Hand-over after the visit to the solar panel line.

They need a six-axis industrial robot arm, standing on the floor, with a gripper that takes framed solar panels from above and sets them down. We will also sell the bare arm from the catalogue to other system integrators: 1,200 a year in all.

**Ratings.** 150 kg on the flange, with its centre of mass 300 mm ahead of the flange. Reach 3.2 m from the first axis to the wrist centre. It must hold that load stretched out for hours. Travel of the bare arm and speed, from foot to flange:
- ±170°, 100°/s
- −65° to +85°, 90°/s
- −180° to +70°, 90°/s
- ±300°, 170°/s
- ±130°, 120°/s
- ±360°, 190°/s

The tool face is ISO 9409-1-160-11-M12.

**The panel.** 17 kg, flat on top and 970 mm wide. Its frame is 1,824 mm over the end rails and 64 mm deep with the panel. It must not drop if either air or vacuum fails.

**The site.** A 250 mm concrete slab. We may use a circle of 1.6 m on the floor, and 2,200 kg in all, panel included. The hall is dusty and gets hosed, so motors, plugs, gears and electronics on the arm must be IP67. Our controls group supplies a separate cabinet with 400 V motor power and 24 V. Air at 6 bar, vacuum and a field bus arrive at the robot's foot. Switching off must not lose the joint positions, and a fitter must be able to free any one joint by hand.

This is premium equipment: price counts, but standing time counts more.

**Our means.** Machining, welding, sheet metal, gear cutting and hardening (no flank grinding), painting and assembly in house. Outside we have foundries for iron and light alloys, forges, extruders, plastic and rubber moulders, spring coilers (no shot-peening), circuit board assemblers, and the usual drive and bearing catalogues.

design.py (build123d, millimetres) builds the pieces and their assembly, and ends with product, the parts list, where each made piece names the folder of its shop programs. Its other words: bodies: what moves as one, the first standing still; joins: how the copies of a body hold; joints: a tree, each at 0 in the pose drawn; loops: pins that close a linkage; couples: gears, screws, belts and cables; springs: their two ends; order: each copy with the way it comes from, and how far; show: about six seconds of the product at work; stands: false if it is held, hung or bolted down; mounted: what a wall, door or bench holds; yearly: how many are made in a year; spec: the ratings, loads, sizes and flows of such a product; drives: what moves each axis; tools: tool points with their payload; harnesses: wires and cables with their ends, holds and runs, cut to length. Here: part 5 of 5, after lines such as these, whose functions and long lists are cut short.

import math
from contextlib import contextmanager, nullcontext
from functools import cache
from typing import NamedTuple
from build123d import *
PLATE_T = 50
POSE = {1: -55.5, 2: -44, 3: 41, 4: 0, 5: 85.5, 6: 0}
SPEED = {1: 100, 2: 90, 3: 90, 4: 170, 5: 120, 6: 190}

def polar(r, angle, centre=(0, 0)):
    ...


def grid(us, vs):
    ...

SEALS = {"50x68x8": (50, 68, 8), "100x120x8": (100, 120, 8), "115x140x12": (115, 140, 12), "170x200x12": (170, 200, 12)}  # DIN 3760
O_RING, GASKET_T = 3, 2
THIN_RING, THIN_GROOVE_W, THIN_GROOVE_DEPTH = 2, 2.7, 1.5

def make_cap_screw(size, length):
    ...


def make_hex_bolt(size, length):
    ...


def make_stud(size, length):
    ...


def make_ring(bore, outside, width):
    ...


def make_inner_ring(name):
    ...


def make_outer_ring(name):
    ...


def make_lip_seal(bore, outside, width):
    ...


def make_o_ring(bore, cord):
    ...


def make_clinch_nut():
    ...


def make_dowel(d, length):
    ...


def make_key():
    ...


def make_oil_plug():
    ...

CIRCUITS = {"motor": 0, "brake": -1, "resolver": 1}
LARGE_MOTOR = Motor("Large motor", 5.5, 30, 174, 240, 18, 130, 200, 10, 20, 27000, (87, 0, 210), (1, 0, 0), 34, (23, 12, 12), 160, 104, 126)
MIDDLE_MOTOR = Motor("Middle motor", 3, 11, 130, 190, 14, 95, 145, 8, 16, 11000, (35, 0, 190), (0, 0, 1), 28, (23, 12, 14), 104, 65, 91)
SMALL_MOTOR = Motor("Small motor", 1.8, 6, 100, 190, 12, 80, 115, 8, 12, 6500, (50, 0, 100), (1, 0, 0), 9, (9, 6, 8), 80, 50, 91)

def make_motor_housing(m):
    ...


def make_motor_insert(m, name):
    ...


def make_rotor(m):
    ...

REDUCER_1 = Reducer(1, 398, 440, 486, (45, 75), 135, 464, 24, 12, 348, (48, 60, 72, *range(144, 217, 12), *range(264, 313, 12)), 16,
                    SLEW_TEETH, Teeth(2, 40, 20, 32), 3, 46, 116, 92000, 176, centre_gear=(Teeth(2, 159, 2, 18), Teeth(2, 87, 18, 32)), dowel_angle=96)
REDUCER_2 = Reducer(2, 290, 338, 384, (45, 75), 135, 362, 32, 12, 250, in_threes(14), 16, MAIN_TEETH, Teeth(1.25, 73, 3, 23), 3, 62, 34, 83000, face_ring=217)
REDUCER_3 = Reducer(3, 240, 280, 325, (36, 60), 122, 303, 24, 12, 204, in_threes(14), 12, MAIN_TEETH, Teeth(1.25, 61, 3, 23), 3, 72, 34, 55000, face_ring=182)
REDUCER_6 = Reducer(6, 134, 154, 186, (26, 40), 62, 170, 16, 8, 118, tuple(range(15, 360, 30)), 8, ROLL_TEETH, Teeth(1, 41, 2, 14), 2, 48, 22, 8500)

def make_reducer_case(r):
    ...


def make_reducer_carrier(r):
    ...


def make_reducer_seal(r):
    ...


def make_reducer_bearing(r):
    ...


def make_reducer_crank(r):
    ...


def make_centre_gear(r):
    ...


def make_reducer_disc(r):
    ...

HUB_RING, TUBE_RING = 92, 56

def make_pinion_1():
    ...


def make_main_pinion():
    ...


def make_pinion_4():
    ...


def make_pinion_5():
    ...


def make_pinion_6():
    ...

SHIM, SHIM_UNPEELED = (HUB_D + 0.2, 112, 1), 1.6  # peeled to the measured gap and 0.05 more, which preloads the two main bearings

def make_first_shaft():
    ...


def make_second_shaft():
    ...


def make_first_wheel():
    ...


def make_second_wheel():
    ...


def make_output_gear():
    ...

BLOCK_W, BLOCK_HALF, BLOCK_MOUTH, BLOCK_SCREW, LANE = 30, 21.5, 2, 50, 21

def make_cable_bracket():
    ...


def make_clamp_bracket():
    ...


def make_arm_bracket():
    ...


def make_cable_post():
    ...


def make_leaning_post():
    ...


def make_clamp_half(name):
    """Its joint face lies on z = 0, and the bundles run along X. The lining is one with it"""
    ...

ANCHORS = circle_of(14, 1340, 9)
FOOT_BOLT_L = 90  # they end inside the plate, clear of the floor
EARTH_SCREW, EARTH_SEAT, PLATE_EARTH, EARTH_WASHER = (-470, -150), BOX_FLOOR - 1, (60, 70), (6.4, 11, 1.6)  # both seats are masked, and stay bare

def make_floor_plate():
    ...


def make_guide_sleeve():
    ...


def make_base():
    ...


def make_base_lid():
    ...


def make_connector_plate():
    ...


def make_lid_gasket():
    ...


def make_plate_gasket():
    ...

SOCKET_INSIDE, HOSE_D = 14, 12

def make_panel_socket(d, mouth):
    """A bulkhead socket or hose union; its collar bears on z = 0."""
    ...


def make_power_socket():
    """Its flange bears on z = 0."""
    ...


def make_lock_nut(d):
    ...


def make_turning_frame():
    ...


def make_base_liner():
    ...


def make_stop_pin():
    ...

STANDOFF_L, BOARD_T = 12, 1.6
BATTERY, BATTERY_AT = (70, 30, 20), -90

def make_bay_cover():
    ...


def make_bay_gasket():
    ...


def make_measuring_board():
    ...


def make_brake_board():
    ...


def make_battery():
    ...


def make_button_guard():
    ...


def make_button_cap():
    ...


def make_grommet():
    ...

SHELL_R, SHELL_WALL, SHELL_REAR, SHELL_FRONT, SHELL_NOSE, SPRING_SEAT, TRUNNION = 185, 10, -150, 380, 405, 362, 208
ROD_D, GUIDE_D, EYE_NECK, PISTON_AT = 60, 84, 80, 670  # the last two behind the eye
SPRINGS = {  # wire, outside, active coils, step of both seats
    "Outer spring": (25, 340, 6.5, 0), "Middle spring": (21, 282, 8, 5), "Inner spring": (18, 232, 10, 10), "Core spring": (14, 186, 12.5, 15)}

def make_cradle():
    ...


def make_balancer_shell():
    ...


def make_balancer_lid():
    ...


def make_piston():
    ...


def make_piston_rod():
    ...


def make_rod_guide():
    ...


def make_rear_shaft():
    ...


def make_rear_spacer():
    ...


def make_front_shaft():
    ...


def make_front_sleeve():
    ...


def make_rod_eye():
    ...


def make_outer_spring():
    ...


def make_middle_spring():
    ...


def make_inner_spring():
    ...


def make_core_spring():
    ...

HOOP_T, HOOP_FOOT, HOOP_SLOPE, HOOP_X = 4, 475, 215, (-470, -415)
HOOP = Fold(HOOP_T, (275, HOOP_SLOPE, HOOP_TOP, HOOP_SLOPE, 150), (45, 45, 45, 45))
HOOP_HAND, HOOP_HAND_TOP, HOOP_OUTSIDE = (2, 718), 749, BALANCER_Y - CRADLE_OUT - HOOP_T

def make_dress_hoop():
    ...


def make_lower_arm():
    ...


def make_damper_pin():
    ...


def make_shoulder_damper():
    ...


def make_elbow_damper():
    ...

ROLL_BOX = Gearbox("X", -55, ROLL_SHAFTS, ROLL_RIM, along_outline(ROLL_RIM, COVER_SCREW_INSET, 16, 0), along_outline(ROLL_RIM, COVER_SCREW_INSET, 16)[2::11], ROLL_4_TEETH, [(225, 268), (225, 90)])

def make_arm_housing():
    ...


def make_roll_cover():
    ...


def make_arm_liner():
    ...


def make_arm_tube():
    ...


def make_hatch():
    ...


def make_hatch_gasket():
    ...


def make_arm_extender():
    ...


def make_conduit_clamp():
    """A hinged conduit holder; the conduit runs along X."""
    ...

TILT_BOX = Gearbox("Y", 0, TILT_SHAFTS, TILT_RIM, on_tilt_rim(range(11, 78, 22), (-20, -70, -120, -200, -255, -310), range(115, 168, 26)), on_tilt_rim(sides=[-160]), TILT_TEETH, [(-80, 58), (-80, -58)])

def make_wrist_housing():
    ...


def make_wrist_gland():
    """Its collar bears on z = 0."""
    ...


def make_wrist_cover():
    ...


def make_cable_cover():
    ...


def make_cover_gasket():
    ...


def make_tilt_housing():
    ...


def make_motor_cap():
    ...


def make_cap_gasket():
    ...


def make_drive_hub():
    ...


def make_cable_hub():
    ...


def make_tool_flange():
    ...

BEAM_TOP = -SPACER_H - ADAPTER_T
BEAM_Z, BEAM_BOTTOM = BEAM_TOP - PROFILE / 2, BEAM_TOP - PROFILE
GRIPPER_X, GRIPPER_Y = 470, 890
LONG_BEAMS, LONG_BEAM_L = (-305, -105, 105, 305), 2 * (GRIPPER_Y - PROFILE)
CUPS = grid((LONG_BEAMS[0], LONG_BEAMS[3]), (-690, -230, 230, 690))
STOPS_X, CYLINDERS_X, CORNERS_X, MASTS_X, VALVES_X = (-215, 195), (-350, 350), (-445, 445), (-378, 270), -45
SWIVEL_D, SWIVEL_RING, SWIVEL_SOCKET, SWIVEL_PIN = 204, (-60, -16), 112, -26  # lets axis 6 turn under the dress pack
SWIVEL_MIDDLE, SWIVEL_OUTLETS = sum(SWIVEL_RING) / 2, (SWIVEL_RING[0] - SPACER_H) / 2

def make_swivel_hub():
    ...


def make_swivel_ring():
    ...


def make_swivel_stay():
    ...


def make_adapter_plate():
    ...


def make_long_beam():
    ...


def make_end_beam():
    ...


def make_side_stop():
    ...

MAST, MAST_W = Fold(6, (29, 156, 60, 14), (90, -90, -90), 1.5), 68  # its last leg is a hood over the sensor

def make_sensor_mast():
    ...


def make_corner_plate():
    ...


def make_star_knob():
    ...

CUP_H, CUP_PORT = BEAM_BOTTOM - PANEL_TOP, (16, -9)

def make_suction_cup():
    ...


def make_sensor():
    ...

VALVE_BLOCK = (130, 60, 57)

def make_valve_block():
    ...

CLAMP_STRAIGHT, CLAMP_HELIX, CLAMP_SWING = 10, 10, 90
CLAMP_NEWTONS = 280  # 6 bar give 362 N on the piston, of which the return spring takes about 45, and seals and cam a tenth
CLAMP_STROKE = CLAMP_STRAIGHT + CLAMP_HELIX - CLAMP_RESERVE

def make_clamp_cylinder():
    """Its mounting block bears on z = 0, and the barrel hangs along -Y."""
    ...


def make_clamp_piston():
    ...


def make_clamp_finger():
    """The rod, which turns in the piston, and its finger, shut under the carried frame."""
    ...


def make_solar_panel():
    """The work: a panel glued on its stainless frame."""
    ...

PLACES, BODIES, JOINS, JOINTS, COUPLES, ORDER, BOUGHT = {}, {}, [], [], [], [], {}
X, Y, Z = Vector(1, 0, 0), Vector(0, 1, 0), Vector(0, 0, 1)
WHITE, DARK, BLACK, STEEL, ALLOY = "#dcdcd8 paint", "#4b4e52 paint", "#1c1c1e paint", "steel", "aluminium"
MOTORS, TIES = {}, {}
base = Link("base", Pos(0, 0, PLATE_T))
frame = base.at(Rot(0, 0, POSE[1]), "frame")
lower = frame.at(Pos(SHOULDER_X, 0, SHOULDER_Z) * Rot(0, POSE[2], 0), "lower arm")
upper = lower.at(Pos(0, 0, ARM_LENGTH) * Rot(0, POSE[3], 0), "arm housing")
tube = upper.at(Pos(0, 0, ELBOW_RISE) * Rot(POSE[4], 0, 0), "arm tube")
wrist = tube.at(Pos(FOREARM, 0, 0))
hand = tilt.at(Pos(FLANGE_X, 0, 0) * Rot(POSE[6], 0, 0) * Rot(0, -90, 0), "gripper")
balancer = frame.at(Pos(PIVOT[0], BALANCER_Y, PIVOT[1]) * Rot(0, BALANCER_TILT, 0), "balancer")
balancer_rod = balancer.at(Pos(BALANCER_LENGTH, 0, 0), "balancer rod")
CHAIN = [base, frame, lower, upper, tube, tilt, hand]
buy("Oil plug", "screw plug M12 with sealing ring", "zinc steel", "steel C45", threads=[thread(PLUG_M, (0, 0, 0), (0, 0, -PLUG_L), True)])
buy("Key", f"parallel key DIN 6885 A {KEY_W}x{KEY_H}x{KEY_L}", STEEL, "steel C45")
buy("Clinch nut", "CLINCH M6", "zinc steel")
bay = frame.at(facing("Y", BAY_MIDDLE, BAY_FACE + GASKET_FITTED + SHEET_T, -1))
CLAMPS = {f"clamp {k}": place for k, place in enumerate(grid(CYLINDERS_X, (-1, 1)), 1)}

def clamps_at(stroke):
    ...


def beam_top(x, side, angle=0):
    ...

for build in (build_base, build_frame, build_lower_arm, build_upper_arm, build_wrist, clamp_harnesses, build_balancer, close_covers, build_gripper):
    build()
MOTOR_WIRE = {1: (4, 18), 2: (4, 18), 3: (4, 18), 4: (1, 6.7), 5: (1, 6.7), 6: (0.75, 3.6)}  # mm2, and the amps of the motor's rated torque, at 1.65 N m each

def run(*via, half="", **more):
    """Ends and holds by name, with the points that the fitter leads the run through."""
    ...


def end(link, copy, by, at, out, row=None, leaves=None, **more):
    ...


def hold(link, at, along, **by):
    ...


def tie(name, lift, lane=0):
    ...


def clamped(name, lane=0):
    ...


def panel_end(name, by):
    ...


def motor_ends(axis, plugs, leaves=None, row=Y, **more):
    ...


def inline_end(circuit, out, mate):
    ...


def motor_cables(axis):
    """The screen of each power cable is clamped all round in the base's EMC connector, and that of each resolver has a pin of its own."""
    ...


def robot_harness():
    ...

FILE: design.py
def motor_6_lead(circuit, cable):
    """Phases and brake are fine twisted wires and the resolver has its screened pairs; each lead lies in half a turn round axis 5."""
    size, unit, lane, w = {"motor": f"{MOTOR_WIRE[6][0]} mm2 flex 600 V", "brake": "0.34 mm2 flex"}.get(circuit), f"{circuit}6", CIRCUITS[circuit], wrist.point
    turn = [w(x, 166, z) for x, z in (polar(r - 9 * lane, angle) for r, angle in ((55, 0), (63, -65), (70, -140)))]
    wires = [[net, f"{unit}.{pin}", f"plug.{pin}", f"{size} {colour}", amps] for net, _, pin, colour, amps in cable["cores"]]
    jacketed = {"kind": cable["kind"], "from": unit, "to": "plug", "cores": [[net, pin, pin, *rest] for net, _, pin, *rest in cable["cores"]]}
    return {"name": f"Lead of {circuit} 6", "after": TIES["wrist"][0],
            "ends": {unit: motor_ends(6, ["lead"] * 3, row=Z, pitch=2)[unit], "plug": inline_end(circuit, X, "Robot." + unit)},
            "holds": {"cheek": tie("wrist", 3.5 if circuit == "brake" else 5, -10 * lane)},
            "runs": [run(unit, w(8 - 8 * lane, 150, 8), *turn, "cheek", "plug", **({"cover": "twisted"} if size else {}))],
            **({"wires": wires} if size else {"cables": [jacketed]})}


def battery_lead():
    return {"name": "Battery lead", "after": "Battery-1",
            "ends": {"battery": end(bay, "Battery-1", "lead", (-28, BATTERY_AT + BATTERY[1] / 2, STANDOFF_L + 9), Y, X, pitch=2.5), "backup": {"board": "Measuring board-1", "ref": "J4"}},
            "runs": [run("battery", bay.point(-30, -30, 30), "backup", cover="twisted")],
            "wires": [["BAT", "battery.1", "backup.1", "AWG24 red", 0.01], ["GND", "battery.2", "backup.2", "AWG24 black", 0.01]]}


valves = beam_top(VALVES_X, -1)
HOOP_MIDDLE = sum(HOOP_X) / 2
hoop = frame.at(Location(Plane((0, HOOP_OUTSIDE, HOOP_FOOT), Z, Y)))
SERVICES = {"air": ("Air union", "fitting"), "vacuum": ("Vacuum union", "fitting"), "supply": ("Customer socket", "M12 4"), "bus": ("Bus socket", "M12 4")}
CODED = "A- and D-coded"


def service_cables(start, finish):
    """Two hoses and two cables; start and finish name their ends. In a hood that takes all four, the bus has pins 5 to 8."""
    def cores(pairs, amps, shift=0):
        return [[net, str(pin), str(pin + shift), colour, amps] for pin, (net, colour) in enumerate(pairs, 1)]

    hose = {"kind": "PU hose 12x8 blue", "d": 12}
    kinds = (hose, hose, {"kind": "4x0.75 robot cable", "cores": cores((("US", "brown"), ("UA", "white"), ("GS", "blue"), ("GA", "black")), 1)},
             {"kind": "4x0.34 screened robot cable green", "cores": cores((("TD+", "yellow"), ("RD+", "white"), ("TD-", "orange"), ("RD-", "blue")), 0.05, 4 * (finish == "hood"))})
    return [{**kind, "from": start.format(name), "to": finish.format(name)} for name, kind in zip(SERVICES, kinds)]


def dress_pack():
    b, f, lo, up, t, w, g = base.point, frame.point, lower.point, upper.point, tube.point, wrist.point, hand.point
    return {
        "name": "Dress pack", "after": "Bay gasket-1",
        "ends": {**{name: {**panel_end(*socket), "keyed": CODED} for name, socket in SERVICES.items()},
                 "hood": end(hand, "Swivel ring-1", "heavy-duty", (0, -SWIVEL_SOCKET, SWIVEL_MIDDLE), -Y, X, amps=10, fitted_in_place=True)},
        "holds": {"box": clamped("base", LANE), "post": clamped("dress"),
                  **{name: hold(hoop.at(HOOP.place(leg)), (HOOP.legs[leg] / 2, HOOP_MIDDLE, -14), X, tie="Dress hoop-1", after="Dress hoop-1") for name, leg in (("hoop top", 2), ("hoop side", 1))},
                  "lane1": clamped("arm 1", LANE), "lane2": clamped("arm 2", LANE), "ridge": clamped("housing", LANE),
                  **{name: clamped(name) for name in ("hoop hand", "extender", "wrist cover")}},
        "runs": [*[run(name, "box") for name in SERVICES],
                 run("box", b(-200, 18, 55), b(-50, 22, 80), b(12, 20, 200), f(12, 25, 360), "post", f(5, 62, 620), f(-30, 85, 790), f(-200, 110, 915), f(-410, 20, 940),
                     "hoop top", hoop.at(HOOP.place(2)).point(-8, HOOP_MIDDLE, -22), "hoop side", f(-425, -430, 750), f(-320, -430, 705), "hoop hand", f(190, -400, 700), lo(-35, -325, 50), lo(5, -255, 175), lo(42, -195, 360), "lane1", "lane2",
                     lo(-10, -280, 1120), lo(-55, -325, 1270), up(-225, -285, 130), up(-200, -120, 385), up(-45, -40, 385), "ridge",
                     up(215, -20, 370), up(300, 130, 300), up(270, 235, 30), up(330, 230, -170), up(520, 180, 60), "extender", cover="ties"),
                 run("extender", t(930, 120, 90), t(985, 0, 150), w(-545, -170, 60), w(-400, -245, 5), "wrist cover",
                     w(-50, -290, 0), w(-40, -430, -20), g(-170, -470, 90), g(-150, -380, -10), g(-20, -270, -30), "hood", cover="conduit 29")],
        "cables": service_cables("{}", "hood")}


def gripper_feed():
    places = {name: (by, 22 * k - 33) for k, (name, (_, by)) in enumerate(SERVICES.items())}
    return {"name": "Gripper feed", "after": "Clamp cylinder-4",
            "ends": {**{name + " out": end(hand, "Swivel hub-1", by, (x, -SWIVEL_SOCKET, SWIVEL_OUTLETS), -Y, X, keyed=CODED) for name, (by, x) in places.items()},
                     **{name + " in": end(valves, "Valve block-1", by, (x, VALVE_BLOCK[1] / 2, 24), Y, X, keyed=CODED) for name, (by, x) in places.items()}},
            "holds": {name: hold(hand, (LONG_BEAMS[1], y, BEAM_TOP + 12), Y, tie="Long beam-1") for name, y in (("adapter", -310), ("beam", -660))},
            "runs": [*[run(name + " out", "adapter") for name in SERVICES], run("adapter", "beam", cover="ties"), *[run("beam", name + " in") for name in SERVICES]],
            "cables": service_cables("{} out", "{} in")}


def gripper_hoses(name, side):
    """One half of the gripper: a hose from the valve block to each cup and each clamp."""
    k, g = side > 0, hand.point
    x, lift = side * LONG_BEAMS[3], BEAM_TOP + 9
    cups = {f"cup{n % 4 + 1}": (f"Suction cup-{n + 1}", y) for n, (u, y) in enumerate(CUPS) if u == x}
    users = {cup: end(hand, copy, "fitting", (x - side * CUP_PORT[0], y, BEAM_BOTTOM + CUP_PORT[1]), X * -side) for cup, (copy, y) in cups.items()}
    for n, (clamp, way) in enumerate((("near clamp", -1), ("far clamp", 1)), 1 + 2 * k):
        users[clamp] = end(hand, f"Clamp cylinder-{n}", "fitting", (CYLINDERS_X[k], way * (GRIPPER_Y + 76), BEAM_Z - 95), Y * way)
    ports = {f"port{n}": end(valves, "Valve block-1", "fitting", (side * VALVE_BLOCK[0] / 2, *at), X * side) for n, at in enumerate(grid((-2, 10, 22), (16, 28)), 1)}
    ties = {f"tie{n}": hold(hand, (x, y - 70, lift - 0.8 * n), Y, tie=f"Long beam-{3 + k}") for n, (_, y) in enumerate(cups.values(), 1)}
    runs = [*[run(port, "outlet") for port in ports], run("outlet", *ties, cover="ties", half=name),
            run("outlet", g(x - side * 85, -905, lift + 25), g(x + side * 25, -975, BEAM_Z + 20), g(x + side * 45, -1000, BEAM_Z - 60), "near clamp", half=name),
            run("tie4", g(x + side * 10, 880, lift + 5), g(x + side * 40, 975, BEAM_Z + 10), g(x + side * 45, 1000, BEAM_Z - 60), "far clamp"),
            *[run(at, g(x - side * 35, y - 20, lift), g(x - side * 62, y - 5, BEAM_Z - 10), cup) for at, (cup, (_, y)) in zip(ties, cups.items())]]
    return {"name": name + " hoses", "after": "Clamp cylinder-4", "ends": {**ports, **users}, "runs": runs,
            "holds": {"outlet": hold(valves, (side * 135, 12, 10), X), **ties},
            "cables": [{"kind": "PU hose 6x4 blue", "d": 6, "from": port, "to": user} for port, user in zip(ports, users)]}


def sensor_cable(name, k):
    mast = beam_top(MASTS_X[k], -1, -90).at(Pos(-12, 0))
    top, side = mast.at(MAST.place(2) * Pos(35, 0)), 2 * k - 1
    return {"name": name + " sensor cable", "after": "Screw M8x50-7",
            "ends": {"sensor": end(top, f"Sensor-{k + 1}", "M8 4", (0, 38, -21), Y, X), "input": end(valves, "Valve block-1", "M8 4", (side * 56, -15, VALVE_BLOCK[2]), Z, Y, X * side)},
            "holds": {"mast": hold(mast.at(MAST.place(1)), (100, MAST_W / 2 - 4, MAST.t + 3), X, tie=f"Sensor mast-{k + 1}")},
            "runs": [run("sensor", top.point(-25, 95, -20), top.point(-50, 45, -15), "mast", mast.point(15, -side * 40, 55), "input", half=name)],
            "cables": [{"kind": "4x0.25 cable", "from": "sensor", "to": "input",
                        "cores": [[net, str(pin), str(pin), colour, 0.1] for pin, (net, colour) in enumerate((("US", "brown"), ("Q2", "white"), ("GS", "blue"), ("Q1", "black")), 1)]}]}


def placed(name, piece):
    return [place * piece for place in PLACES[name]]


if __name__ == "__main__":
    assembly = Compound(children=[
        *placed("Floor plate", make_floor_plate()),  # Floor plate
        *placed("Anchor washer", make_ring(17, 30, 3)),  # Anchor washer
        *placed("Floor anchor", make_hex_bolt(16, PLATE_T + 3)),  # Floor anchor
        *placed("Guide sleeve", make_guide_sleeve()),  # Guide sleeve
        *placed("Base", make_base()),  # Base
        *placed("Oil plug", make_oil_plug()),  # Oil plug
        *placed("Lip seal 115x140x12", make_lip_seal(*SEALS["115x140x12"])),  # Lip seal 115x140x12
        *placed("Foot washer", make_ring(25, 44, 4)),  # Foot washer
        *placed("Foot bolt", make_hex_bolt(24, FOOT_BOLT_L)),  # Foot bolt
        *placed("Cable bracket", make_cable_bracket()),  # Cable bracket
        *placed("Screw M6x12", make_cap_screw(6, 12)),  # Screw M6x12
        *placed("Earth washer", make_ring(*EARTH_WASHER)),  # Earth washer
        *placed("Screw M6x10", make_cap_screw(6, 10)),  # Screw M6x10
        *placed("Connector plate", make_connector_plate()),  # Connector plate
        *placed("Plate gasket", make_plate_gasket()),  # Plate gasket
        *placed("Power socket", make_power_socket()),  # Power socket
        *placed("Screw M4x10", make_cap_screw(4, 10)),  # Screw M4x10
        *placed("Signal socket", make_panel_socket(25, 20)),  # Signal socket
        *placed("Lock nut M25", make_lock_nut(25)),  # Lock nut M25
        *placed("Customer socket", make_panel_socket(16, 11)),  # Customer socket
        *placed("Lock nut M16", make_lock_nut(16)),  # Lock nut M16
        *placed("Bus socket", make_panel_socket(16, 11)),  # Bus socket
        *placed("Air union", make_panel_socket(22, HOSE_D)),  # Air union
        *placed("Vacuum union", make_panel_socket(22, HOSE_D)),  # Vacuum union
        *placed("Lock nut M22", make_lock_nut(22)),  # Lock nut M22
        *placed("Reducer 1 case", make_reducer_case(REDUCER_1)),  # Reducer 1 case
        *placed("Reducer 1 carrier", make_reducer_carrier(REDUCER_1)),  # Reducer 1 carrier
        *placed("Reducer 1 seal", make_reducer_seal(REDUCER_1)),  # Reducer 1 seal
        *placed("Reducer 1 main bearing", make_reducer_bearing(REDUCER_1)),  # Reducer 1 main bearing
        *placed("Reducer 1 crank", make_reducer_crank(REDUCER_1)),  # Reducer 1 crank
        *placed("Reducer 1 disc", make_reducer_disc(REDUCER_1)),  # Reducer 1 disc
        *placed("Reducer 1 centre gear", make_centre_gear(REDUCER_1)),  # Reducer 1 centre gear
        *placed("Dowel 10x20", make_dowel(10, 20)),  # Dowel 10x20
        *placed("O-ring 435", make_o_ring(435, O_RING)),  # O-ring 435
        *placed("Screw M12x50", make_cap_screw(12, 50)),  # Screw M12x50
        *placed("Turning frame", make_turning_frame()),  # Turning frame
        *placed("Stop pin", make_stop_pin()),  # Stop pin
        *placed("Screw M16x180", make_cap_screw(16, 180)),  # Screw M16x180
        *placed("Screw M16x60", make_cap_screw(16, 60)),  # Screw M16x60
        *placed("Base liner", make_base_liner()),  # Base liner
        *placed("Large motor housing", make_motor_housing(LARGE_MOTOR)),  # Large motor housing
        *placed("Large motor stator", make_motor_insert(LARGE_MOTOR, "stator")),  # Large motor stator
        *placed("Large motor rotor", make_rotor(LARGE_MOTOR)),  # Large motor rotor
        *placed("Large motor brake", make_motor_insert(LARGE_MOTOR, "brake")),  # Large motor brake
        *placed("Large motor resolver", make_motor_insert(LARGE_MOTOR, "resolver")),  # Large motor resolver
        *placed("Pinion 1", make_pinion_1()),  # Pinion 1
        *placed("Bearing 6008 outer", make_outer_ring("6008")),  # Bearing 6008 outer
        *placed("Bearing 6008 inner", make_inner_ring("6008")),  # Bearing 6008 inner
        *placed("O-ring 136", make_o_ring(136, O_RING)),  # O-ring 136
        *placed("Screw M10x40", make_cap_screw(10, 40)),  # Screw M10x40
        *placed("Cable post", make_cable_post()),  # Cable post
        *placed("Leaning post", make_leaning_post()),  # Leaning post
        *placed("Grommet", make_grommet()),  # Grommet
        *placed("Cradle", make_cradle()),  # Cradle
        *placed("Screw M16x80", make_cap_screw(16, 80)),  # Screw M16x80
        *placed("Screw M16x50", make_cap_screw(16, 50)),  # Screw M16x50
        *placed("Reducer 2 case", make_reducer_case(REDUCER_2)),  # Reducer 2 case
        *placed("Reducer 2 carrier", make_reducer_carrier(REDUCER_2)),  # Reducer 2 carrier
        *placed("Reducer 2 seal", make_reducer_seal(REDUCER_2)),  # Reducer 2 seal
        *placed("Reducer 2 main bearing", make_reducer_bearing(REDUCER_2)),  # Reducer 2 main bearing
        *placed("Reducer 2 crank", make_reducer_crank(REDUCER_2)),  # Reducer 2 crank
        *placed("Reducer 2 disc", make_reducer_disc(REDUCER_2)),  # Reducer 2 disc
        *placed("O-ring 333", make_o_ring(333, O_RING)),  # O-ring 333
        *placed("O-ring 217", make_o_ring(217, O_RING)),  # O-ring 217
        *placed("Lower arm", make_lower_arm()),  # Lower arm
        *placed("Damper pin", make_damper_pin()),  # Damper pin
        *placed("Shoulder damper", make_shoulder_damper()),  # Shoulder damper
        *placed("Elbow damper", make_elbow_damper()),  # Elbow damper
        *placed("Screw M6x16", make_cap_screw(6, 16)),  # Screw M6x16
        *placed("Arm bracket", make_arm_bracket()),  # Arm bracket
        *placed("Clamp bracket", make_clamp_bracket()),  # Clamp bracket
        *placed("Base clamp", make_clamp_half("Base clamp")),  # Base clamp
        *placed("Well clamp", make_clamp_half("Well clamp")),  # Well clamp
        *placed("Shoulder clamp", make_clamp_half("Shoulder clamp")),  # Shoulder clamp
        *placed("Arm clamp", make_clamp_half("Arm clamp")),  # Arm clamp
        *placed("Roll clamp", make_clamp_half("Roll clamp")),  # Roll clamp
        *placed("Dress clamp", make_clamp_half("Dress clamp")),  # Dress clamp
        *placed("Clinch nut", make_clinch_nut()),  # Clinch nut
        *placed("Screw M6x40", make_cap_screw(6, 40)),  # Screw M6x40
        *placed("Front sleeve", make_front_sleeve()),  # Front sleeve
        *placed("Main pinion", make_main_pinion()),  # Main pinion
        *placed("Screw M10x35", make_cap_screw(10, 35)),  # Screw M10x35
        *placed("Arm housing", make_arm_housing()),  # Arm housing
        *placed("Reducer 3 case", make_reducer_case(REDUCER_3)),  # Reducer 3 case
        *placed("Reducer 3 carrier", make_reducer_carrier(REDUCER_3)),  # Reducer 3 carrier
        *placed("Reducer 3 seal", make_reducer_seal(REDUCER_3)),  # Reducer 3 seal
        *placed("Reducer 3 main bearing", make_reducer_bearing(REDUCER_3)),  # Reducer 3 main bearing
        *placed("Reducer 3 crank", make_reducer_crank(REDUCER_3)),  # Reducer 3 crank
        *placed("Reducer 3 disc", make_reducer_disc(REDUCER_3)),  # Reducer 3 disc
        *placed("O-ring 275", make_o_ring(275, O_RING)),  # O-ring 275
        *placed("O-ring 182", make_o_ring(182, O_RING)),  # O-ring 182
        *placed("Screw M12x40", make_cap_screw(12, 40)),  # Screw M12x40
        *placed("Screw M12x45", make_cap_screw(12, 45)),  # Screw M12x45
        *placed("Screw M10x30", make_cap_screw(10, 30)),  # Screw M10x30
        *placed("Bearing 71928 outer", make_outer_ring("71928")),  # Bearing 71928 outer
        *placed("Bearing 71928 inner", make_inner_ring("71928")),  # Bearing 71928 inner
        *placed("Lip seal 170x200x12", make_lip_seal(*SEALS["170x200x12"])),  # Lip seal 170x200x12
        *placed("Arm tube", make_arm_tube()),  # Arm tube
        *placed("Lip seal 100x120x8", make_lip_seal(*SEALS["100x120x8"])),  # Lip seal 100x120x8
        *placed("Bearing 71920 outer", make_outer_ring("71920")),  # Bearing 71920 outer
        *placed("Bearing 71920 inner", make_inner_ring("71920")),  # Bearing 71920 inner
        *placed("Dowel 8x20", make_dowel(8, 20)),  # Dowel 8x20
        *placed("Dowel 10x30", make_dowel(10, 30)),  # Dowel 10x30
        *placed("Preload shim", make_ring(*SHIM)),  # Preload shim
        *placed("Output gear", make_output_gear()),  # Output gear
        *placed("O-ring 56", make_o_ring(TUBE_RING, THIN_RING)),  # O-ring 56
        *placed("Bearing NJ204 outer", make_outer_ring("NJ204")),  # Bearing NJ204 outer
        *placed("Bearing NJ204 inner", make_inner_ring("NJ204")),  # Bearing NJ204 inner
        *placed("First shaft", make_first_shaft()),  # First shaft
        *placed("Key", make_key()),  # Key
        *placed("First wheel", make_first_wheel()),  # First wheel
        *placed("Bearing NJ205 outer", make_outer_ring("NJ205")),  # Bearing NJ205 outer
        *placed("Bearing NJ205 inner", make_inner_ring("NJ205")),  # Bearing NJ205 inner
        *placed("Second shaft", make_second_shaft()),  # Second shaft
        *placed("Second wheel", make_second_wheel()),  # Second wheel
        *placed("Arm liner", make_arm_liner()),  # Arm liner
        *placed("Roll cover", make_roll_cover()),  # Roll cover
        *placed("Lip seal 50x68x8", make_lip_seal(*SEALS["50x68x8"])),  # Lip seal 50x68x8
        *placed("Screw M8x25", make_cap_screw(8, 25)),  # Screw M8x25
        *placed("Middle motor housing", make_motor_housing(MIDDLE_MOTOR)),  # Middle motor housing
        *placed("Middle motor stator", make_motor_insert(MIDDLE_MOTOR, "stator")),  # Middle motor stator
        *placed("Middle motor rotor", make_rotor(MIDDLE_MOTOR)),  # Middle motor rotor
        *placed("Middle motor brake", make_motor_insert(MIDDLE_MOTOR, "brake")),  # Middle motor brake
        *placed("Middle motor resolver", make_motor_insert(MIDDLE_MOTOR, "resolver")),  # Middle motor resolver
        *placed("Pinion 4", make_pinion_4()),  # Pinion 4
        *placed("O-ring 101", make_o_ring(101, O_RING)),  # O-ring 101
        *placed("Screw M8x30", make_cap_screw(8, 30)),  # Screw M8x30
        *placed("Right hatch", make_hatch()),  # Right hatch
        *placed("Left hatch", make_hatch()),  # Left hatch
        *placed("Hatch gasket", make_hatch_gasket()),  # Hatch gasket
        *placed("Arm extender", make_arm_extender()),  # Arm extender
        *placed("Conduit clamp", make_conduit_clamp()),  # Conduit clamp
        *placed("Screw M6x20", make_cap_screw(6, 20)),  # Screw M6x20
        *placed("Wrist housing", make_wrist_housing()),  # Wrist housing
        *placed("Wrist damper", make_elbow_damper()),  # Wrist damper
        *placed("Tilt housing", make_tilt_housing()),  # Tilt housing
        *placed("O-ring 92", make_o_ring(HUB_RING, THIN_RING)),  # O-ring 92
        *placed("Reducer 6 case", make_reducer_case(REDUCER_6)),  # Reducer 6 case
        *placed("Reducer 6 carrier", make_reducer_carrier(REDUCER_6)),  # Reducer 6 carrier
        *placed("Reducer 6 seal", make_reducer_seal(REDUCER_6)),  # Reducer 6 seal
        *placed("Reducer 6 main bearing", make_reducer_bearing(REDUCER_6)),  # Reducer 6 main bearing
        *placed("Reducer 6 crank", make_reducer_crank(REDUCER_6)),  # Reducer 6 crank
        *placed("Reducer 6 disc", make_reducer_disc(REDUCER_6)),  # Reducer 6 disc
        *placed("Dowel 6x12", make_dowel(6, 12)),  # Dowel 6x12
        *placed("O-ring 149", make_o_ring(149, O_RING)),  # O-ring 149
        *placed("Small motor housing", make_motor_housing(SMALL_MOTOR)),  # Small motor housing
        *placed("Small motor stator", make_motor_insert(SMALL_MOTOR, "stator")),  # Small motor stator
        *placed("Small motor rotor", make_rotor(SMALL_MOTOR)),  # Small motor rotor
        *placed("Small motor brake", make_motor_insert(SMALL_MOTOR, "brake")),  # Small motor brake
        *placed("Small motor resolver", make_motor_insert(SMALL_MOTOR, "resolver")),  # Small motor resolver
        *placed("Pinion 6", make_pinion_6()),  # Pinion 6
        *placed("O-ring 86", make_o_ring(86, O_RING)),  # O-ring 86
        *placed("Tool flange", make_tool_flange()),  # Tool flange
        *placed("Drive hub", make_drive_hub()),  # Drive hub
        *placed("Cable hub", make_cable_hub()),  # Cable hub
        *placed("Screw M10x50", make_cap_screw(10, 50)),  # Screw M10x50
        *placed("Dowel 10x70", make_dowel(10, 70)),  # Dowel 10x70
        *placed("Screw M10x70", make_cap_screw(10, 70)),  # Screw M10x70
        *placed("Wrist cover", make_wrist_cover()),  # Wrist cover
        *placed("Pinion 5", make_pinion_5()),  # Pinion 5
        *placed("Balancer shell", make_balancer_shell()),  # Balancer shell
        *placed("Rod guide", make_rod_guide()),  # Rod guide
        *placed("Guide bush", make_ring(ROD_D, 65, 40)),  # Guide bush
        *placed("Core spring", make_core_spring()),  # Core spring
        *placed("Inner spring", make_inner_spring()),  # Inner spring
        *placed("Middle spring", make_middle_spring()),  # Middle spring
        *placed("Outer spring", make_outer_spring()),  # Outer spring
        *placed("Piston", make_piston()),  # Piston
        *placed("Piston rod", make_piston_rod()),  # Piston rod
        *placed("Screw M20x55", make_cap_screw(20, 55)),  # Screw M20x55
        *placed("Balancer lid", make_balancer_lid()),  # Balancer lid
        *placed("Screw M10x25", make_cap_screw(10, 25)),  # Screw M10x25
        *placed("Eye stud", make_stud(24, 60)),  # Eye stud
        *placed("Rod eye", make_rod_eye()),  # Rod eye
        *placed("Bearing BS2208 outer", make_outer_ring("BS2208")),  # Bearing BS2208 outer
        *placed("Bearing BS2208 inner", make_inner_ring("BS2208")),  # Bearing BS2208 inner
        *placed("Rear spacer", make_rear_spacer()),  # Rear spacer
        *placed("Rear shaft", make_rear_shaft()),  # Rear shaft
        *placed("Screw M16x70", make_cap_screw(16, 70)),  # Screw M16x70
        *placed("Front shaft", make_front_shaft()),  # Front shaft
        *placed("Breather", make_hex_bolt(8, 8)),  # Breather
        *placed("Dress hoop", make_dress_hoop()),  # Dress hoop
        *placed("Screw M8x16", make_cap_screw(8, 16)),  # Screw M8x16
        *placed("Bay gasket", make_bay_gasket()),  # Bay gasket
        *placed("Bay cover", make_bay_cover()),  # Bay cover
        *placed("Standoff", make_ring(3, 4.2, STANDOFF_L)),  # Standoff
        *placed("Button cap", make_button_cap()),  # Button cap
        *placed("Measuring board", make_measuring_board()),  # Measuring board
        *placed("Brake board", make_brake_board()),  # Brake board
        *placed("Battery", make_battery()),  # Battery
        *placed("Screw M3x8", make_cap_screw(3, 8)),  # Screw M3x8
        *placed("Button guard", make_button_guard()),  # Button guard
        *placed("Lid gasket", make_lid_gasket()),  # Lid gasket
        *placed("Base lid", make_base_lid()),  # Base lid
        *placed("Wrist gland", make_wrist_gland()),  # Wrist gland
        *placed("Cover gasket", make_cover_gasket()),  # Cover gasket
        *placed("Cable cover", make_cable_cover()),  # Cable cover
        *placed("Screw M6x25", make_cap_screw(6, 25)),  # Screw M6x25
        *placed("Cap gasket", make_cap_gasket()),  # Cap gasket
        *placed("Motor cap", make_motor_cap()),  # Motor cap
        *placed("Screw M6x50", make_cap_screw(6, 50)),  # Screw M6x50
        *placed("Dowel 12x24", make_dowel(12, 24)),  # Dowel 12x24
        *placed("Swivel hub", make_swivel_hub()),  # Swivel hub
        *placed("Swivel ring", make_swivel_ring()),  # Swivel ring
        *placed("Swivel stay", make_swivel_stay()),  # Swivel stay
        *placed("Adapter plate", make_adapter_plate()),  # Adapter plate
        *placed("Long beam", make_long_beam()),  # Long beam
        *placed("End beam", make_end_beam()),  # End beam
        *placed("Beam washer", make_ring(10.5, 20, 2)),  # Beam washer
        *placed("Side stop", make_side_stop()),  # Side stop
        *placed("Screw M8x20", make_cap_screw(8, 20)),  # Screw M8x20
        *placed("Star knob", make_star_knob()),  # Star knob
        *placed("Corner plate", make_corner_plate()),  # Corner plate
        *placed("Sensor mast", make_sensor_mast()),  # Sensor mast
        *placed("Sensor", make_sensor()),  # Sensor
        *placed("Valve block", make_valve_block()),  # Valve block
        *placed("Screw M8x70", make_cap_screw(8, 70)),  # Screw M8x70
        *placed("Suction cup", make_suction_cup()),  # Suction cup
        *placed("Screw M12x80", make_cap_screw(12, 80)),  # Screw M12x80
        *placed("Screw M12x35", make_cap_screw(12, 35)),  # Screw M12x35
        *placed("Clamp cylinder", make_clamp_cylinder()),  # Clamp cylinder
        *placed("Clamp piston", make_clamp_piston()),  # Clamp piston
        *placed("Clamp finger", make_clamp_finger()),  # Clamp finger
        *placed("Screw M8x50", make_cap_screw(8, 50)),  # Screw M8x50
        *placed("Solar panel", make_solar_panel()),  # Solar panel
    ])


def made(material, finish, *names):
    return {name: {"folder": name.lower().replace(" ", "_"), "material": material, "finish": finish} for name in names}


# Rated torque at each axis: the motor's, times ratio and efficiency. The peak is OVERLOAD times as much.
# With 150 kg 300 from the flange, axis 3 holds 5.1 kN m. Axis 2 holds 13.1 kN m, of which the balancer leaves its drive 6.1 at most: 26.5 N m at the motor while it lifts.
GEARING = {1: (REDUCER_1, 0.86), 2: (REDUCER_2, 0.86), 3: (REDUCER_3, 0.86), 4: (ROLL_BOX, 0.92), 5: (TILT_BOX, 0.92), 6: (REDUCER_6, 0.86)}
OVERLOAD = {1: 2.2, 2: 2.4, 3: 2, 4: 2.05, 5: 1.6, 6: 2.3}
RATED = {k: round(MOTORS[k][1].torque * gearing.ratio * efficiency, -1) for k, (gearing, efficiency) in GEARING.items()}

product = {
    "name": "Six-axis industrial robot, 150 kg at 3.2 m, with solar panel gripper",
    "yearly": 1200,
    "pieces": {
        **made("ductile iron", WHITE, "Base", "Turning frame", "Cradle", "Lower arm", "Arm housing", "Arm tube", "Arm extender", "Tilt housing",
               "Balancer shell", "Balancer lid", "Rod eye"),
        **made("ductile iron", "cast iron", "Piston"),
        **made("aluminium A356", WHITE, "Wrist housing", "Roll cover", "Wrist cover", "Cable cover", "Motor cap"),
        **made("case-hardening steel 16MnCr5", STEEL, "Pinion 1", "Main pinion", "Pinion 4", "Pinion 5", "Pinion 6", "First shaft", "Second shaft", "First wheel", "Second wheel", "Output gear"),
        **made("alloy steel 42CrMo4", STEEL, "Guide sleeve", "Rear shaft", "Rear spacer", "Front shaft", "Front sleeve", "Drive hub", "Cable hub", "Tool flange",
               "Damper pin", "Base liner", "Arm liner"),
        **made("alloy steel 42CrMo4", WHITE, "Rod guide"),
        **made("structural steel S355", WHITE, "Stop pin"),
        **made("alloy steel 42CrMo4", "chrome", "Piston rod"),
        **made("spring steel", BLACK, *SPRINGS),
        **made("mild steel S235", WHITE, "Floor plate"),
        **made("steel DC01", WHITE, "Base lid", "Connector plate", "Bay cover", "Right hatch"),
        "Left hatch": {"folder": "right_hatch", "material": "steel DC01", "finish": BLACK},
        **made("steel DC01", DARK, "Dress hoop"),
        **made("steel DC01", "zinc steel", "Cable bracket", "Clamp bracket", "Arm bracket", "Cable post", "Leaning post", "Swivel stay"),
        **made("rubber NBR", "black rubber", "Shoulder damper", "Elbow damper", "Bay gasket", "Cover gasket", "Cap gasket", "Lid gasket", "Plate gasket", "Hatch gasket"),
        "Wrist damper": {"folder": "elbow_damper", "material": "rubber NBR", "finish": "black rubber"},
        **made("aluminium 6063-T6", ALLOY, "Long beam", "End beam", "Side stop"),
        **made("aluminium 6061-T6", ALLOY, "Adapter plate", "Button guard"),
        **made("aluminium 5052-H32", ALLOY, "Corner plate", "Sensor mast"),
        **made("FR4", "green plastic", "Measuring board", "Brake board"),
        **BOUGHT,
    },
    "bodies": BODIES,
    "joins": JOINS,
    "joints": JOINTS,  # the ranges are the controller's; the stops of axes 1, 2, 3 and 5 lie 1 to 2.5 degrees beyond them
    "loops": [{"between": [balancer_rod.body, lower.body], "at": balancer_rod.point(0, 0, 0), "axis": balancer_rod.way(Y)}],
    "couples": COUPLES,
    "springs": [{"copy": name + "-1", "from": [balancer.body, balancer.point(SPRING_SEAT + step, 0, 0)], "to": [balancer_rod.body, balancer_rod.point(step - PISTON_AT, 0, 0)]}
                for name, (*_, step) in SPRINGS.items()],

    "drives": [*[{"joint": f"axis {k}", "by": MOTORS[k][2][1:3], "rated": RATED[k], "peak": round(OVERLOAD[k] * RATED[k], -1), "speed": SPEED[k], "brake": True} for k in POSE],
               # At 6 bar each clamp pulls the work against the side stops.
               *[{"joint": name, "by": [f"Clamp cylinder-{k}", f"Clamp piston-{k}"], "rated": CLAMP_NEWTONS, "peak": CLAMP_NEWTONS, "speed": 80} for k, name in enumerate(CLAMPS, 1)]],
    "tools": [{"on": "Tool flange-1", "at": hand.point(0, 0, 0), "payload_kg": 150}],
    # The cabinet, which is left out, feeds every rail through the sockets of the base, and its stop circuit cuts the drives and LIFT.
    # U, V, W of each axis: its own inverter, 400 V, 3.6 to 18 A without end and up to 44 A for seconds; one screened four-core cable to each motor, in plugs of its own.
    # LIFT and HAND: 24 V, 3.8 A, to the brake board, which has one output and one two-core cable for each brake.
    # +24V: 0.3 A, with RS-485 to the measuring board, which excites and reads each resolver on three screened pairs; on BAT, 3.6 V, it pulses them and counts their turns.
    # US and UA: 24 V, 1 A each, with the field bus through the dress pack to the valve block, which feeds and reads both sensors.
    "harnesses": [robot_harness(), *map(motor_6_lead, CIRCUITS, motor_cables(6)), battery_lead(), dress_pack(), gripper_feed(),
                  gripper_hoses("Rear", -1), gripper_hoses("Front", 1), sensor_cable("Rear", 0), sensor_cable("Front", 1)],
    "order": ORDER,
    "show": [{"move": {"axis 1": -50, "axis 2": 40, "axis 3": -15, "axis 5": -17.5, "axis 6": 40}, "seconds": 1.5},
             {"move": {"axis 2": 82, "axis 3": -24, "axis 5": -50.5}, "seconds": 1},
             *[{"move": clamps_at(stroke), "seconds": seconds} for stroke, seconds in ((CLAMP_STROKE - CLAMP_HELIX, 0.1), (CLAMP_STROKE, 0.3), (CLAMP_STROKE - CLAMP_HELIX, 0.3), (0, 0.1))],
             {"move": {"axis 1": 0, "axis 2": 45, "axis 3": -45, "axis 4": 70, "axis 5": -45, "axis 6": -50}, "seconds": 1.5},
             {"move": {"axis 1": 75, "axis 2": 60, "axis 3": -45, "axis 4": 0, "axis 5": -7.5, "axis 6": -90}, "seconds": 1.5},
             {"move": {f"axis {k}": 0 for k in POSE}, "seconds": 1.3}],
    # IP67 holds for motors, plugs, oil rooms, the boards' recess and the wrist's cable room. The ways between them hold only jacketed cable and sealed plugs, and drain.
    "spec": {"grams": (1280 + 635 + 65) * 1000, "ip": 67, "mates": [["Tool flange-1", "PCD 160"]]},
    "stands": False,
    "mounted": ["Floor plate-1", *[f"Floor anchor-{k + 1}" for k in range(len(ANCHORS))]],
}
